Our hotels serve coffee at the table, and the presses they use now break in service and burn fingers. We need a one-litre French press that joins our own tableware range.

1. Volume: 20,000 a year.
2. It takes 1 litre of water and 60 g of coarse coffee, with the liquid at least 25 mm below the rim.
3. With the plunger down, it stands within a 180 x 120 mm tray place and under a shelf with 250 mm clear height.
4. Empty mass is at most 1.0 kg.
5. It must not shatter when knocked against a sink or another pot.
6. With fresh coffee at 93 °C in a 20 °C room, the side of the body at half height stays at or below 65 °C.
7. The plunger takes a 100 N push on a clogged filter, and at the end of its travel, without lasting damage. It stays at whatever height it is left.
8. Grains of 0.3 mm and larger stay out of the cup, including those at the edge of the filter.
9. It pours whichever way round the lid is put on. After pressing, the lid stays on without a hand up to a tilt of 120 degrees.
10. The handle gives four fingers a grip 85 mm high. It carries a 60 N lift, which covers a full pot snatched off the table, without a lasting bend.
11. It is washed daily in a commercial dishwasher. No wash water may collect inside closed spaces, and the filter comes apart by hand for cleaning.
12. The body carries the range's look: fine upright fluting at 3.5 to 4.5 mm pitch, with a bright finish.

The designer's answer:

**What the pot has to hold and carry**

A litre of water with 60 g of coffee fills about 1,043 ml. The full pot weighs about 1.9 kg, or 19 N, so the 60 N lift allows for a snatch of 3.2 times its weight. The 100 N push acts in two ways: through the filter when the grounds clog, and on the lid when the plunger reaches its stop.

**Bore and height**

The shelf and tray settle the bore. At 80 mm, the charge stands 207 mm deep. With 25 mm free, a 10 mm raised floor and a 12 mm knob, that makes 254 mm, too tall for the shelf. At 90 mm it stands 164 mm deep. With the rim at 208.5 mm, 34 mm stays free and the pot is 220 mm high over the knob.

**Two steel walls with still air between**

A glass beaker in a frame fails on knocks. A single steel wall would be nearly as hot as the coffee. So the body has two walls of 0.5 mm stainless 304: a smooth liner and a fluted shell 104 mm across. At half height the gap is at least 5.1 mm. Air conducts about 0.028/0.0051 = 5.5 W/m²K across it and radiation adds about 1. The outside sheds about 6, so roughly half the 73 K drop falls across the gap and the side settles near 58 °C. A vacuum would do better, but the target doesn't need it.

The shell has 84 ribs at 3.9 mm pitch, about 0.9 mm deep. They give the range's look and make the thin wall several times stiffer in bending along the ribs. An even number puts a groove at both spout and handle.

The liner's flange lies on the shell's turned-in top lip. At the bottom, the shell's lower lip turns in under the flange of a 0.6 mm base. The base stands on a ring, with its middle raised 1.5 mm so that it can bulge when the trapped air warms.

**A filter that fits a drawn bore**

A rigid disc must be smaller than the bore to slide, and a deep-drawn bore varies by tenths of a millimetre. That leaves too little margin against 0.3 mm grains. The edge therefore has to be elastic.

A ring of 72 wire coils is wound through slots in the rim of a spring plate. It presses the raised hem of a bought 80-mesh screen, with 0.18 mm openings, against the wall. The free filter is 91.8 mm across, 1.8 mm over the bore, and a 30-degree cone under the liner's mouth leads it in.

The ring's wire is 1.1 mm thick, so its rate is 70,000 x 1.1⁴/(8 x 4.8³ x 72) = 1.6 N/mm. Closing its radius by 0.9 mm shortens it 5.7 mm, so the compression along it is 9.1 N and the total outward force is 2π x 9.1 = 57 N. At a friction of 0.2 the drag is 11 N, against a plunger weight of 1.2 N, so the plunger stays where it is left.

The spring plate backs the mesh and has 22 holes totalling 1,450 mm². A spoked cross plate carries the mesh on the way up. A knurled M4 nut clamps the stack against a threaded holder and comes off by hand.

**Rod, knob and the end of the stroke**

The rod is 5 mm bar. Fully raised, it stands 148 mm above the lid. Even with the knob free to sway it buckles only at π² x 193,000 x 30.7/(4 x 148²) = about 670 N.

The knob's neck lands on the guide bush, flush with the lid. This stops the mesh 27 mm above the floor, leaving about 167 ml for the wet grounds. The push then passes through the bush's weld into the lid, a 1.5 mm disc resting on the liner's cone. Its bending stress peaks at the edge of the bush's 7 mm hole. Taken as free, that edge sees about 3 x 100/(2π x 1.5²) x (2.6 ln(47/3.5) + 0.7) = 158 MPa, against a yield of about 205.

**Pouring with the lid any way round**

A lid with one opening must be turned to the spout. Instead, a 10 mm skirt with 56 slots hangs under the lid. Coffee leaves under the skirt, through 91 mm² of the spout's notch, and through the slots that face it. Air enters through the same slots.

The spout is a V of 0.8 mm sheet with a straight neck that crosses the gap. Its inside starts more than 8 mm above the full level.

A catch would hold the lid but needs a set position. Here the filter's drag holds it through the knob. Lid, plunger and wet grounds weigh about 0.40 kg, which pulls with 2.0 N at 120 degrees, against 11 N of drag. The spring's wire is sized for a worse case. A ring 1% short loses 2.7 of its 5.7 mm of closing and presses with 30 N. If a wet, oily bore halves the friction to 0.1, the drag is still 3.0 N. Wire of 0.9 mm would leave 1.4 N there and drop the lid. Each 0.1 mm that the bore runs over size takes off another 0.3 N, so its upper limit must be set before release.

**One handle joint on a thin wall**

A closed handle needs a second joint through the shell. An open bar of 12 x 5 mm needs one. The pot's weight acts on its axis, 50.6 mm from the root, so 60 N gives 3.0 N m. That is 73 MPa in the bar and 122 MPa in the 11 x 4 mm tenon. Taken to the far end of the grip, 93 mm from the axis, the bar sees 135 MPa.

The 0.5 mm wall can't take that moment round a small slot. The tenon therefore enters a 2 mm backing plate, 30 x 40 mm, welded to the backs of two grooves eight ribs apart.

**Making 20,000 a year**

- **Liner and shell:** deep drawn with anneals between draws. The shell's ribs are then formed radially in a segmented tool, so nothing slides along the show face. A rolled tube would save draws, but needs an expander and leaves a seam to blend.
- **Base, spout and backing plate:** blanked and pressed.
- **Lid top, spring plate and cross plate:** stamped.
- **Skirt:** a pierced strip, rolled and seam welded.
- **Handle:** bent from round-edged bar, with a milled tenon.
- **Rod, knob and bush:** turned. The holder is headed, drilled and tapped.
- **Edge spring:** wound from stainless 301 wire.
- **Bought:** the mesh and the DIN 466 M4 nut.

Pieces that show with the lid on are polished. Sheet seams are laser welded.

**Order of assembly**

1. Set the shell over the base, turn in its lower end and weld.
2. Push the handle through the shell, fit the backing plate from inside and weld both.
3. Weld the spout to the liner, lower them into the shell, weld flange and spout, test for leaks and polish.
4. Weld bush and skirt under the lid.
5. Wind the spring into its plate.
6. Lock the knob on the rod, pass the rod through the lid, then add holder, spring plate, mesh, cross plate and nut. Lower plunger and lid into the pot.

**Check against the brief**

1. Volume: the processes suit 20,000 a year; rates are to be proved in production.
2. Capacity: met, 34 mm free. The raised filter's nut clears the liquid by under 1 mm, so foam will touch it.
3. Room: met, 162 x 104 mm and 220 mm high.
4. Mass: met, 880 g.
5. Knocks: met as to shattering, since every piece is steel. Dents are possible.
6. Side temperature: to be tested, estimated at 58 °C. Rim and spout run hotter, because the walls join there.
7. Push: rod and lid hold by the sums above. The spring plate is estimated at 190 MPa, a thin margin, so this is to be tested. Holding height is also to be tested, since it rests on friction.
8. Grains: the mesh openings meet it; the edge seal is to be tested.
9. Pouring: any lid position is met by the slots all round. Lid hold is to be tested. It rests on friction, with 3.0 N against 2.0 N in the worst case above, less what an oversize bore takes off, and there is no catch. A lid that slips could scald someone, so before release it must be shown to stay on at 120 degrees with a ring 1% short in a wet, oily bore of the largest size allowed. The empty pot has to be held down while the plunger is drawn up, since the drag is more than its weight.
10. Handle: the grip is met, with 97 mm under the bar. The bar and tenon hold 60 N; the plate and its welds are to be tested.
11. Washing: hand dismantling is met. Sealing is to be tested on each pot; the gap's seams are continuous.
12. Look: met, 3.9 mm pitch, polished.

Three further points stay open. The filter crosses the spout's notch on its way in, so that edge must be smooth. Stainless mesh runs on a stainless bore under 57 N, so galling needs a life test. Drawing will thin the 0.5 mm walls locally. The model doesn't yet include this thinning; the thinnest wall has to be worked out, and the sheet chosen to suit.

design.py (build123d, millimetres) builds the pieces and their assembly, and ends with product, the parts list, where each made piece names the folder of its shop programs. Its other words: bodies: what moves as one, the first standing still; joins: how the copies of a body hold; joints: a tree, each at 0 in the pose drawn; holds_by: the pair that keeps a setting, or hand, or load; flexible: thin and springy; stops: copies that meet at the end of a range; order: each copy with the way it comes from, and how far; show: about six seconds of the product at work; comes_out: pulls right out; in_place: wound, tied or threaded where it sits; yearly: how many are made in a year; spec: the ratings, loads, sizes and flows of such a product.

FILE: design.py
"""Fluted double-wall French press, one litre, in polished stainless steel."""
from math import cos, radians, sin, sqrt, tan

from build123d import *


# Shell: both ends turn in to plain round lips, which the flanges of liner and base lap
BODY_R, RIM_Z, RIM_ROUND = 52, 208, 1.5
RIBS, RIB_R, GROOVE_R = 84, 2, 0.5
WALL = 0.5  # shell and liner
FLANGE_R, TOP_LIP_R, LOW_LIP_R = 49.5, 48.4, 47.5

# Liner: the cone under its mouth leads the filter in and carries the lid
MOUTH_R, MOUTH_ROUND, TOP_Z = 47.5, 1, RIM_Z + WALL
BORE_R, FLOOR_Z, FLOOR_ROUND, CONE_ANGLE, CONE_ROUND = 45, 10, 6, 30, 3

# Base
FOOT_R, FOOT_H, FOOT_ROUND = 45.5, 5, 3
BASE_T, BASE_ROUND = 0.6, 1.2
RING_R, CROWN_H, CROWN_SLOPE = 38, 1.5, 30  # it stands on a ring, clear of the middle that bulges when hot

# Spout
SPOUT_TIP, SPOUT_LEAN, BEAK_ANGLE, KEEL_R = 67, 27, 80, 2
SPOUT_T = 0.8
NOTCH_Z, NOTCH_ANGLE = RIM_Z - 26, 42  # its straight neck lies in the shell's notch and butts on the liner

# Handle
HANDLE_Z, HANDLE_KNEE, HANDLE_BEND_R, HANDLE_SPLAY, HANDLE_DROP = 176, 75, 13, 10, 100
HANDLE_W, HANDLE_T = 12, 5
TENON_STEP, HANDLE_PLAY = 0.5, 0.1  # its tenon carries the backing plate, and its shoulder sets depth and tilt
BACKING_W, BACKING_H, BACKING_T, BACKING_ROUND = 30, 40, 2, 3

# Lid: its open skirt is slotted all round, so it pours and lets air in however it is turned
LID_R, LID_Z = MOUTH_R - 0.5, TOP_Z - 0.8
LID_T = 1.5  # it bears the push at the end of the stroke
SKIRT_R, SKIRT_H, SKIRT_T = BORE_R - 0.3, 10, 0.6
POUR_SLOTS, POUR_L, POUR_W = 56, 7, 3
BUSH_D, BUSH_L, BUSH_BORE, SPIGOT_D, BUSH_HOLE = 10, 14, 5.3, 6.9, 7

# Knob and rod: the neck lands on the bush, flush with the lid, and ends the stroke
KNOB_D, KNOB_T, NECK_D, NECK_H = 30, 4.5, 7, 7.5
EDGE_ROUND, EDGE_BREAK = 0.5, 0.2
THREAD, PITCH = 4, 0.7  # M4
KNOB_TAP, KNOB_DRILL = 8.2, 9.5
ROD_D, TOP_THREAD, LOW_THREAD, ROD_POINT = 5, 7, 15, 0.5
RELIEF_D, RELIEF_W = 3, 2  # so that knob and holder seat on the rod's shoulders

# Filter
MESH_Z = FLOOR_Z + 27  # room for the grounds
MESH_T, MESH_H, MESH_ROUND, CENTRE_HOLE = 0.25, 6, 2.5, 4.2  # as it sits in the bore
HOLDER_D, HOLDER_H, HOLDER_FOOT_D, HOLDER_FOOT_H = 10, 7, 18, 3
PLATE_T, PLATE_R, DISH_R, DISH_H = 1, 43, 34, 2
PLATE_HOLES = [(15.5, 8, 7.5), (27, 14, 10)]  # circle radius, count, diameter
COILS, WIRE_D, COIL_D = 72, 1.1, 4.8
COIL_PRELOAD = 0.9  # the ring is drawn free; the bore closes it by so much, and it presses the mesh's hem there with 57 N
SLOT_R, SLOT_L, SLOT_W = 39.8, 2.8, 1.8  # the coils slide inward in these
CROSS_R, CROSS_RING, SPOKES, SPOKE_W, WINDOW_ROUND = 42, 4, 4, 5, 4
NUT_D, NUT_H, NUT_HUB_D, NUT_HUB_H = 16, 3.5, 8, 6  # DIN 466 M4

UP = (Align.CENTER, Align.CENTER, Align.MIN)
DOWN = (Align.CENTER, Align.CENTER, Align.MAX)


def polar(radius, angle):
    return Vector(radius, 0).rotate(Axis.Z, angle)


# Sizes that follow from those above
HALF_RIB = 180 / RIBS
RIB_CENTRE = BODY_R - RIB_R
GROOVE_CENTRE = RIB_CENTRE * cos(radians(HALF_RIB)) + sqrt((RIB_R + GROOVE_R) ** 2 - (RIB_CENTRE * sin(radians(HALF_RIB))) ** 2)
BACKING_R = GROOVE_CENTRE - GROOVE_R - WALL
NECK_KEEL = Plane((BODY_R, 0, NOTCH_Z), x_dir=(0, 1, 0), z_dir=(1, 0, 0))
BEAK_KEEL = Plane((SPOUT_TIP, 0, TOP_Z), x_dir=(0, 1, 0), z_dir=(sin(radians(SPOUT_LEAN)), 0, cos(radians(SPOUT_LEAN))))
HANDLE_ROOT = BACKING_R - BACKING_T
SEAT_Z = LID_Z - LID_T
HEM_R = BORE_R - 2 * MESH_T
PLATE_Z = MESH_Z + MESH_T
HOLDER_Z = PLATE_Z + PLATE_T
SHOULDER_Z = HOLDER_Z + HOLDER_H
ROD_L = LID_Z - SHOULDER_Z
STROKE = ROD_L - BUSH_L
LIFT_OUT = RIM_Z - FLOOR_Z
COIL_OUT = HEM_R - WIRE_D / 2 + COIL_PRELOAD
COIL_IN = COIL_OUT - COIL_D
COIL_R = COIL_D / 2


def ribbed(inset):
    """The outline of the ribs, so far in from their outer face."""
    def flank(angle, side):
        rib, groove = polar(RIB_CENTRE, angle), polar(GROOVE_CENTRE, angle + side * HALF_RIB)
        return rib + (groove - rib).normalized() * (RIB_R - inset)

    with BuildSketch() as outline:
        with BuildLine():
            for angle in (HALF_RIB * (2 * i + 1) for i in range(RIBS)):
                ThreePointArc(flank(angle, -1), polar(BODY_R - inset, angle), flank(angle, 1))
                ThreePointArc(flank(angle, 1), polar(GROOVE_CENTRE - GROOVE_R - inset, angle + HALF_RIB), flank(angle + 2 * HALF_RIB, -1))
        make_face()
    return outline.sketch


def turned(*corners):
    """A solid of revolution through the corners (r, z, rounding), closed along the axis."""
    with BuildPart() as form:
        with BuildSketch(Plane.XZ) as section:
            Polygon((0, corners[0][1]), *((r, z) for r, z, _ in corners), (0, corners[-1][1]), align=None)
            for r, z, rounding in corners:
                if rounding:
                    fillet(section.vertices().sort_by_distance((r, z))[0], rounding)
        revolve(axis=Axis.Z)
    return form.part


def shell_form(inset, low=FOOT_H):
    """The ribbed cylinder with its rounded ends, so far in from its outer face."""
    with BuildPart() as form:
        with BuildSketch(Plane.XY.offset(low + inset)):
            add(ribbed(inset))
        extrude(amount=RIM_Z - low - 2 * inset)
        ends = form.edges().group_by(Axis.Z)
        fillet(ends[0] + ends[-1], RIM_ROUND - inset)
    return form.part


def liner_form(out, reach=BODY_R):
    """The room in the liner under a thick plate, grown by so much."""
    def cone(r):
        return r + out, SEAT_Z + (r - LID_R) / tan(radians(CONE_ANGLE)) - out * tan(radians(CONE_ANGLE / 2))

    top = TOP_Z - out
    return turned((BORE_R + out, FLOOR_Z - out, FLOOR_ROUND + out), (*cone(BORE_R), CONE_ROUND - out), (*cone(MOUTH_R), MOUTH_ROUND + out),
                  (MOUTH_R + out, top, MOUTH_ROUND - out), (reach, top, 0), (reach, RIM_Z + 10, 0))


def base_form(inset, reach=BODY_R):
    """The foot under a thick plate, so far in from the base's underside."""
    ring, top = RING_R + inset * tan(radians(CROWN_SLOPE / 2)), FOOT_H + WALL + inset
    return turned((ring - CROWN_H / tan(radians(CROWN_SLOPE)), CROWN_H + inset, BASE_ROUND + inset), (ring, inset, FOOT_ROUND - inset),
                  (FOOT_R - inset, inset, FOOT_ROUND - inset), (FOOT_R - inset, top, BASE_ROUND + inset), (reach, top, 0), (reach, 3 * FOOT_H, 0))


def vee(keel, angle):
    """A sharp V-shaped prism, one keel radius inside the spout's outer face."""
    spread = BODY_R * tan(radians(angle / 2))
    with BuildPart() as prism:
        with BuildSketch(keel):
            Polygon((0, KEEL_R), (spread, KEEL_R + BODY_R), (-spread, KEEL_R + BODY_R), align=None)
        extrude(amount=BODY_R, both=True)
    return prism.part


def spout_form(inset):
    """The beak and its neck, so far in from their outer face."""
    with BuildPart() as form:
        add(vee(BEAK_KEEL, BEAK_ANGLE))
        add(vee(NECK_KEEL, NOTCH_ANGLE), mode=Mode.INTERSECT)
        split(bisect_by=Plane.XY.offset(RIM_Z + 10), keep=Keep.BOTTOM)
        offset(amount=KEEL_R - inset)
    return form.part


def make_shell():
    with BuildPart() as shell:
        add(shell_form(0))
        add(shell_form(WALL), mode=Mode.SUBTRACT)
        for z, lip in ((RIM_Z, TOP_LIP_R), (FOOT_H + WALL, LOW_LIP_R)):
            with Locations((0, 0, z)):
                Hole(lip, 2 * WALL)
        add(spout_form(0), mode=Mode.SUBTRACT)
        with BuildSketch(Plane.YZ):
            with Locations((0, HANDLE_Z)):
                SlotOverall(HANDLE_W + HANDLE_PLAY, HANDLE_T + HANDLE_PLAY)
        extrude(amount=-BODY_R, mode=Mode.SUBTRACT)
    return shell.part


def make_liner():
    """It hangs by its flange on the shell's top lip."""
    with BuildPart() as liner:
        add(liner_form(WALL, FLANGE_R))
        add(liner_form(0), mode=Mode.SUBTRACT)
        add(spout_form(SPOUT_T), mode=Mode.SUBTRACT)
    return liner.part


def make_base():
    """The shell's lower lip is turned in under its flange."""
    with BuildPart() as base:
        add(base_form(0, FLANGE_R))
        add(base_form(BASE_T), mode=Mode.SUBTRACT)
    return base.part


def make_spout():
    with BuildPart() as spout:
        add(spout_form(0))
        add(spout_form(SPOUT_T), mode=Mode.SUBTRACT)
        split(bisect_by=Plane.XY.offset(TOP_Z), keep=Keep.BOTTOM)
        add(liner_form(WALL, FLANGE_R), mode=Mode.SUBTRACT)
    return spout.part


def make_handle():
    tip = (-HANDLE_KNEE - HANDLE_DROP * tan(radians(HANDLE_SPLAY)), HANDLE_Z - HANDLE_DROP)
    with BuildPart() as handle:
        with BuildLine(Plane.XZ):
            FilletPolyline((-BACKING_R, HANDLE_Z), (-HANDLE_KNEE, HANDLE_Z), tip, radius=HANDLE_BEND_R)
        with BuildSketch(Plane.YZ.offset(-BACKING_R)):
            with Locations((0, HANDLE_Z)):
                SlotOverall(HANDLE_W, HANDLE_T)
        sweep()
        fillet(handle.faces().filter_by(GeomType.PLANE).sort_by(Axis.Z)[0].edges(), EDGE_ROUND)
        with BuildSketch(Plane.YZ.offset(-BACKING_R)):
            with Locations((0, HANDLE_Z)):
                SlotOverall(HANDLE_W - 2 * TENON_STEP, HANDLE_T - 2 * TENON_STEP)
        extrude(amount=BACKING_T)
    return handle.part


def make_backing_plate():
    """It spreads the handle's moment over eight ribs; its upright edges lie on the backs of two grooves."""
    with BuildPart() as plate:
        with BuildSketch(Plane.YZ):
            with Locations((0, HANDLE_Z)):
                RectangleRounded(BACKING_W, BACKING_H, BACKING_ROUND)
                SlotOverall(HANDLE_W - 2 * TENON_STEP + HANDLE_PLAY, HANDLE_T - 2 * TENON_STEP + HANDLE_PLAY, mode=Mode.SUBTRACT)
        extrude(amount=-BODY_R)
        Cylinder(BACKING_R, RIM_Z, align=UP, mode=Mode.INTERSECT)
        Cylinder(BACKING_R - BACKING_T, RIM_Z, align=UP, mode=Mode.SUBTRACT)
    return plate.part


def make_lid_top():
    with BuildPart() as top:
        Cylinder(LID_R, LID_T, align=UP)
        Hole(BUSH_HOLE / 2)
    return top.part


def make_lid_skirt():
    ways = [polar(1, 360 * (i + 0.5) / POUR_SLOTS) for i in range(POUR_SLOTS)]
    with BuildPart() as skirt:
        Cylinder(SKIRT_R, SKIRT_H)
        Hole(SKIRT_R - SKIRT_T)
        with BuildSketch(*(Plane(way * SKIRT_R, x_dir=(0, 0, 1), z_dir=way) for way in ways)):
            SlotOverall(POUR_L, POUR_W)
        extrude(amount=-2 * SKIRT_T, mode=Mode.SUBTRACT)
    return skirt.part


def make_guide_bush():
    """Its spigot centres it in the lid; its lower end stops the raised filter short of the skirt."""
    with BuildPart() as bush:
        Cylinder(BUSH_D / 2, BUSH_L - LID_T, align=DOWN)
        Cylinder(SPIGOT_D / 2, LID_T, align=UP)
        Hole(BUSH_BORE / 2)
    return bush.part


def make_knob():
    with BuildPart() as knob:
        with Locations((0, 0, NECK_H)):
            Cylinder(KNOB_D / 2, KNOB_T, align=UP)
        fillet(knob.edges().filter_by(GeomType.CIRCLE), EDGE_ROUND)
        Cylinder(NECK_D / 2, NECK_H, align=UP)
        chamfer(knob.edges().sort_by(Axis.Z)[0], EDGE_BREAK)
        Hole(THREAD / 2, KNOB_TAP)
        Hole((THREAD - PITCH) / 2, KNOB_DRILL)
    return knob.part


def make_rod():
    with BuildPart() as rod:
        for start, length in ((-LOW_THREAD, LOW_THREAD - RELIEF_W), (ROD_L + RELIEF_W, TOP_THREAD - RELIEF_W)):
            with Locations((0, 0, start)):
                Cylinder(THREAD / 2, length, align=UP)
        ends = rod.edges().filter_by(GeomType.CIRCLE).sort_by(Axis.Z)
        chamfer([ends[0], ends[-1]], ROD_POINT)
        with Locations((0, 0, -RELIEF_W)):
            Cylinder(RELIEF_D / 2, ROD_L + 2 * RELIEF_W, align=UP)
        Cylinder(ROD_D / 2, ROD_L, align=UP)
    return rod.part


def make_holder():
    with BuildPart() as holder:
        Cylinder(HOLDER_FOOT_D / 2, HOLDER_FOOT_H, align=UP)
        Cylinder(HOLDER_D / 2, HOLDER_H, align=UP)
        fillet(holder.edges().filter_by(GeomType.CIRCLE), EDGE_ROUND)
        Hole(THREAD / 2)
    return holder.part


def make_spring_plate():
    """Its dished middle backs the mesh; the edge spring is wound through its rim."""
    with BuildPart() as plate:
        with BuildSketch(Plane.XZ):
            underside = [(CENTRE_HOLE / 2, 0), (DISH_R, 0), (DISH_R + DISH_H, DISH_H), (PLATE_R, DISH_H)]
            Polygon(*underside, *((r, z + PLATE_T) for r, z in reversed(underside)), align=None)
        revolve(axis=Axis.Z)
        for radius, count, d in PLATE_HOLES:
            with PolarLocations(radius, count):
                Hole(d / 2)
        with BuildSketch():
            with PolarLocations(SLOT_R, COILS):
                SlotOverall(SLOT_L, SLOT_W)
        extrude(amount=DISH_H + PLATE_T, mode=Mode.SUBTRACT)
    return plate.part


def make_edge_spring():
    half = 180 / COILS
    pitch = 2 * COIL_IN * sin(radians(half))
    with BuildPart() as turn:
        with BuildLine():
            Helix(pitch, pitch, COIL_R)
        with BuildSketch(Plane.XZ):
            with Locations((COIL_R, 0)):
                Circle(WIRE_D / 2)
        sweep(is_frenet=True)
    chord = Plane(polar(COIL_IN, 0) + polar(COIL_R, half), x_dir=polar(-1, half), z_dir=polar(1, half + 90))
    with BuildPart() as spring:
        with PolarLocations(0, COILS):
            add(chord * turn.part)
    return spring.part


def make_mesh():
    with BuildPart() as mesh:
        Cylinder(BORE_R, MESH_H, align=UP)
        fillet(mesh.edges().sort_by(Axis.Z)[0], MESH_ROUND)
        offset(amount=-MESH_T, openings=mesh.faces().sort_by(Axis.Z)[-1])
        with BuildSketch(Plane.XY.offset(MESH_ROUND)):
            Circle(BORE_R)
            Circle(HEM_R, mode=Mode.SUBTRACT)
        extrude(amount=MESH_H - MESH_ROUND)
        Hole(CENTRE_HOLE / 2)
    return mesh.part


def make_cross_plate():
    with BuildPart() as cross:
        Cylinder(CROSS_R, PLATE_T, align=UP)
        with BuildSketch() as windows:
            Circle(CROSS_R - CROSS_RING)
            with PolarLocations(CROSS_R / 2, SPOKES):
                Rectangle(CROSS_R, SPOKE_W, mode=Mode.SUBTRACT)
            fillet(windows.vertices(), WINDOW_ROUND)
        extrude(amount=PLATE_T, mode=Mode.SUBTRACT)
        Hole(CENTRE_HOLE / 2)
    return cross.part


def make_knurled_nut():
    with BuildPart() as nut:
        Cylinder(NUT_HUB_D / 2, NUT_HUB_H, align=UP)
        with Locations((0, 0, NUT_HUB_H)):
            Cylinder(NUT_D / 2, NUT_H, align=UP)
        Hole(THREAD / 2)
    return nut.part


if __name__ == "__main__":
    assembly = Compound(children=[
        Location() * make_shell(),  # Shell-1
        Location() * make_liner(),  # Liner-1
        Location() * make_base(),  # Base-1
        Location() * make_spout(),  # Spout-1
        Location() * make_handle(),  # Handle-1
        Location() * make_backing_plate(),  # Backing plate-1
        Location((0, 0, SEAT_Z)) * make_lid_top(),  # Lid top-1
        Location((0, 0, SEAT_Z - SKIRT_H / 2)) * make_lid_skirt(),  # Lid skirt-1
        Location((0, 0, SEAT_Z)) * make_guide_bush(),  # Guide bush-1
        Location((0, 0, LID_Z)) * make_knob(),  # Knob-1
        Location((0, 0, SHOULDER_Z)) * make_rod(),  # Rod-1
        Location((0, 0, HOLDER_Z)) * make_holder(),  # Holder-1
        Location((0, 0, PLATE_Z)) * make_spring_plate(),  # Spring plate-1
        Location((0, 0, PLATE_Z + COIL_R + WIRE_D / 2)) * make_edge_spring(),  # Edge spring-1
        Location((0, 0, MESH_Z)) * make_mesh(),  # Mesh-1
        Location((0, 0, MESH_Z - PLATE_T)) * make_cross_plate(),  # Cross plate-1
        Location((0, 0, MESH_Z - PLATE_T), (180, 0, 0)) * make_knurled_nut(),  # Knurled nut-1
    ])

STEEL, SPRING_STEEL = "stainless steel 304", "stainless spring steel 301"
MIRROR, PLAIN = "polished stainless steel", "stainless steel"


def made(folder, finish, **more):
    return {"folder": folder, "material": STEEL, "finish": finish, **more}


def thread(male, start, end):
    return {"male": male, "d": THREAD, "pitch": PITCH, "from": [0, 0, start], "to": [0, 0, end]}


product = {
    "name": "Fluted double-wall French press",
    "yearly": 20000,
    "pieces": {
        "Shell": made("shell", MIRROR, set=True),  # its lower end is turned in once the base is in
        "Liner": made("liner", MIRROR),
        "Base": made("base", MIRROR),
        "Spout": made("spout", MIRROR),
        "Handle": made("handle", MIRROR),
        "Backing plate": made("backing_plate", PLAIN),
        "Lid top": made("lid_top", MIRROR),
        "Lid skirt": made("lid_skirt", MIRROR),
        "Guide bush": made("guide_bush", PLAIN),
        "Knob": made("knob", MIRROR, threads=[thread(False, 0, KNOB_TAP)]),
        "Rod": made("rod", MIRROR, threads=[thread(True, -LOW_THREAD, -RELIEF_W), thread(True, ROD_L + RELIEF_W, ROD_L + TOP_THREAD)]),
        "Holder": made("holder", PLAIN, threads=[thread(False, 0, HOLDER_H)]),
        "Spring plate": made("spring_plate", PLAIN),
        "Edge spring": made("edge_spring", PLAIN, material=SPRING_STEEL, flexible=True),
        "Mesh": {"bought": "woven wire filter screen with a raised hem, for a 90 mm bore, 80 mesh", "material": STEEL, "finish": PLAIN, "grams": 4, "flexible": True},
        "Cross plate": made("cross_plate", PLAIN),
        "Knurled nut": {"bought": "high knurled nut DIN466 M4", "material": STEEL, "finish": PLAIN, "grams": 7, "threads": [thread(False, 0, NUT_HUB_H + NUT_H)]},
    },
    "bodies": {
        "pot": ["Shell-1", "Liner-1", "Base-1", "Spout-1", "Handle-1", "Backing plate-1"],
        "lid": ["Lid top-1", "Lid skirt-1", "Guide bush-1"],
        "plunger": ["Knob-1", "Rod-1", "Holder-1", "Spring plate-1", "Edge spring-1", "Mesh-1", "Cross plate-1", "Knurled nut-1"],
    },
    "joins": [  # laser welds; those that close the space between the walls run all round, and are made from outside
        ["Base-1", "Shell-1", "weld"],
        ["Handle-1", "Shell-1", "weld"],  # the small fillet round the root
        ["Handle-1", "Backing plate-1", "weld"],
        ["Backing plate-1", "Shell-1", "weld"],
        ["Spout-1", "Liner-1", "weld"],
        ["Liner-1", "Shell-1", "weld"],
        ["Spout-1", "Shell-1", "weld"],
        ["Lid top-1", "Guide bush-1", "weld"],
        ["Lid top-1", "Lid skirt-1", "weld"],
        ["Knob-1", "Rod-1", "glue"],  # food-grade thread locker
    ],
    "joints": [
        {"name": "lid", "type": "turn-slide", "on": "pot", "moves": "lid", "at": [0, 0, SEAT_Z], "axis": [0, 0, 1], "range": [0, LIFT_OUT], "comes_out": True},
        {"name": "plunge", "type": "turn-slide", "on": "lid", "moves": "plunger", "at": [0, 0, LID_Z], "axis": [0, 0, 1], "range": [0, STROKE],
         "holds_by": ["Mesh-1", "Liner-1"]},  # the edge spring presses them together; through the knob, their 11 N of drag also keeps the lid on in pouring
    ],
    "stops": [
        {"joint": "lid.slide", "at": 0, "between": ["Lid top-1", "Liner-1"]},
        {"joint": "plunge.slide", "at": 0, "between": ["Knob-1", "Guide bush-1"]},
        {"joint": "plunge.slide", "at": STROKE, "between": ["Holder-1", "Guide bush-1"]},  # a further pull lifts the lid out
    ],
    "order": [
        {"put": ["Base-1"]},
        {"put": ["Shell-1"], "from": [0, 0, 1], "travel": 15},
        {"put": ["Handle-1"], "from": [-1, 0, 0], "travel": 15},
        {"put": ["Backing plate-1"], "path": [[20, 0, 0], [0, 0, 60]]},
        {"group": "vessel", "steps": [
            {"put": ["Liner-1"]},
            {"put": ["Spout-1"], "from": [1, 0, 0], "travel": 15}]},
        {"put": ["@vessel"], "from": [0, 0, 1], "travel": 210},
        {"group": "lid", "steps": [
            {"put": ["Lid top-1"]},
            {"put": ["Guide bush-1"], "from": [0, 0, -1], "travel": 10},
            {"put": ["Lid skirt-1"], "from": [0, 0, -1], "travel": 20}]},
        {"group": "spiral", "steps": [
            {"put": ["Spring plate-1"]},
            {"put": ["Edge spring-1"], "in_place": "wound"}]},
        {"group": "plunger", "steps": [
            {"put": ["Rod-1"]},
            {"put": ["Knob-1"], "from": [0, 0, 1], "travel": 15},
            {"put": ["@lid"], "from": [0, 0, -1], "travel": 200},
            {"put": ["Holder-1"], "from": [0, 0, -1], "travel": 25},
            {"put": ["@spiral"], "from": [0, 0, -1], "travel": 25},
            {"put": ["Mesh-1"], "from": [0, 0, -1], "travel": 25},
            {"put": ["Cross plate-1"], "from": [0, 0, -1], "travel": 25},
            {"put": ["Knurled nut-1"], "from": [0, 0, -1], "travel": 25}]},
        {"put": ["@plunger"], "from": [0, 0, 1], "travel": 200},
    ],

    "spec": {
        "size": [162, 2 * BODY_R, 220],
        "grams": 880,
        "loads": [{"on": "Knob-1", "newtons": 100, "way": [0, 0, -1], "at": [0, 0, LID_Z + NECK_H + KNOB_T]},
                  {"on": "Handle-1", "newtons": 60, "way": [0, 0, 1], "at": [-HANDLE_KNEE - 5, 0, HANDLE_Z - 30]}],
        # The way of the filtered coffee, from over the pressed mesh to the beak
        "flows": [{"of": "coffee", "bar": 0.04, "in": [20, 0, SHOULDER_Z], "out": [BODY_R + 5, 0, RIM_Z - 3], "bore": 8}],
    },
    "show": [
        {"move": {"plunge.slide": STROKE}, "seconds": 1},
        {"move": {"lid.slide": 60}, "seconds": 1},
        {"move": {"lid.slide": 0}, "seconds": 1},
        {"move": {"plunge.slide": 0}, "seconds": 3},
    ],
}
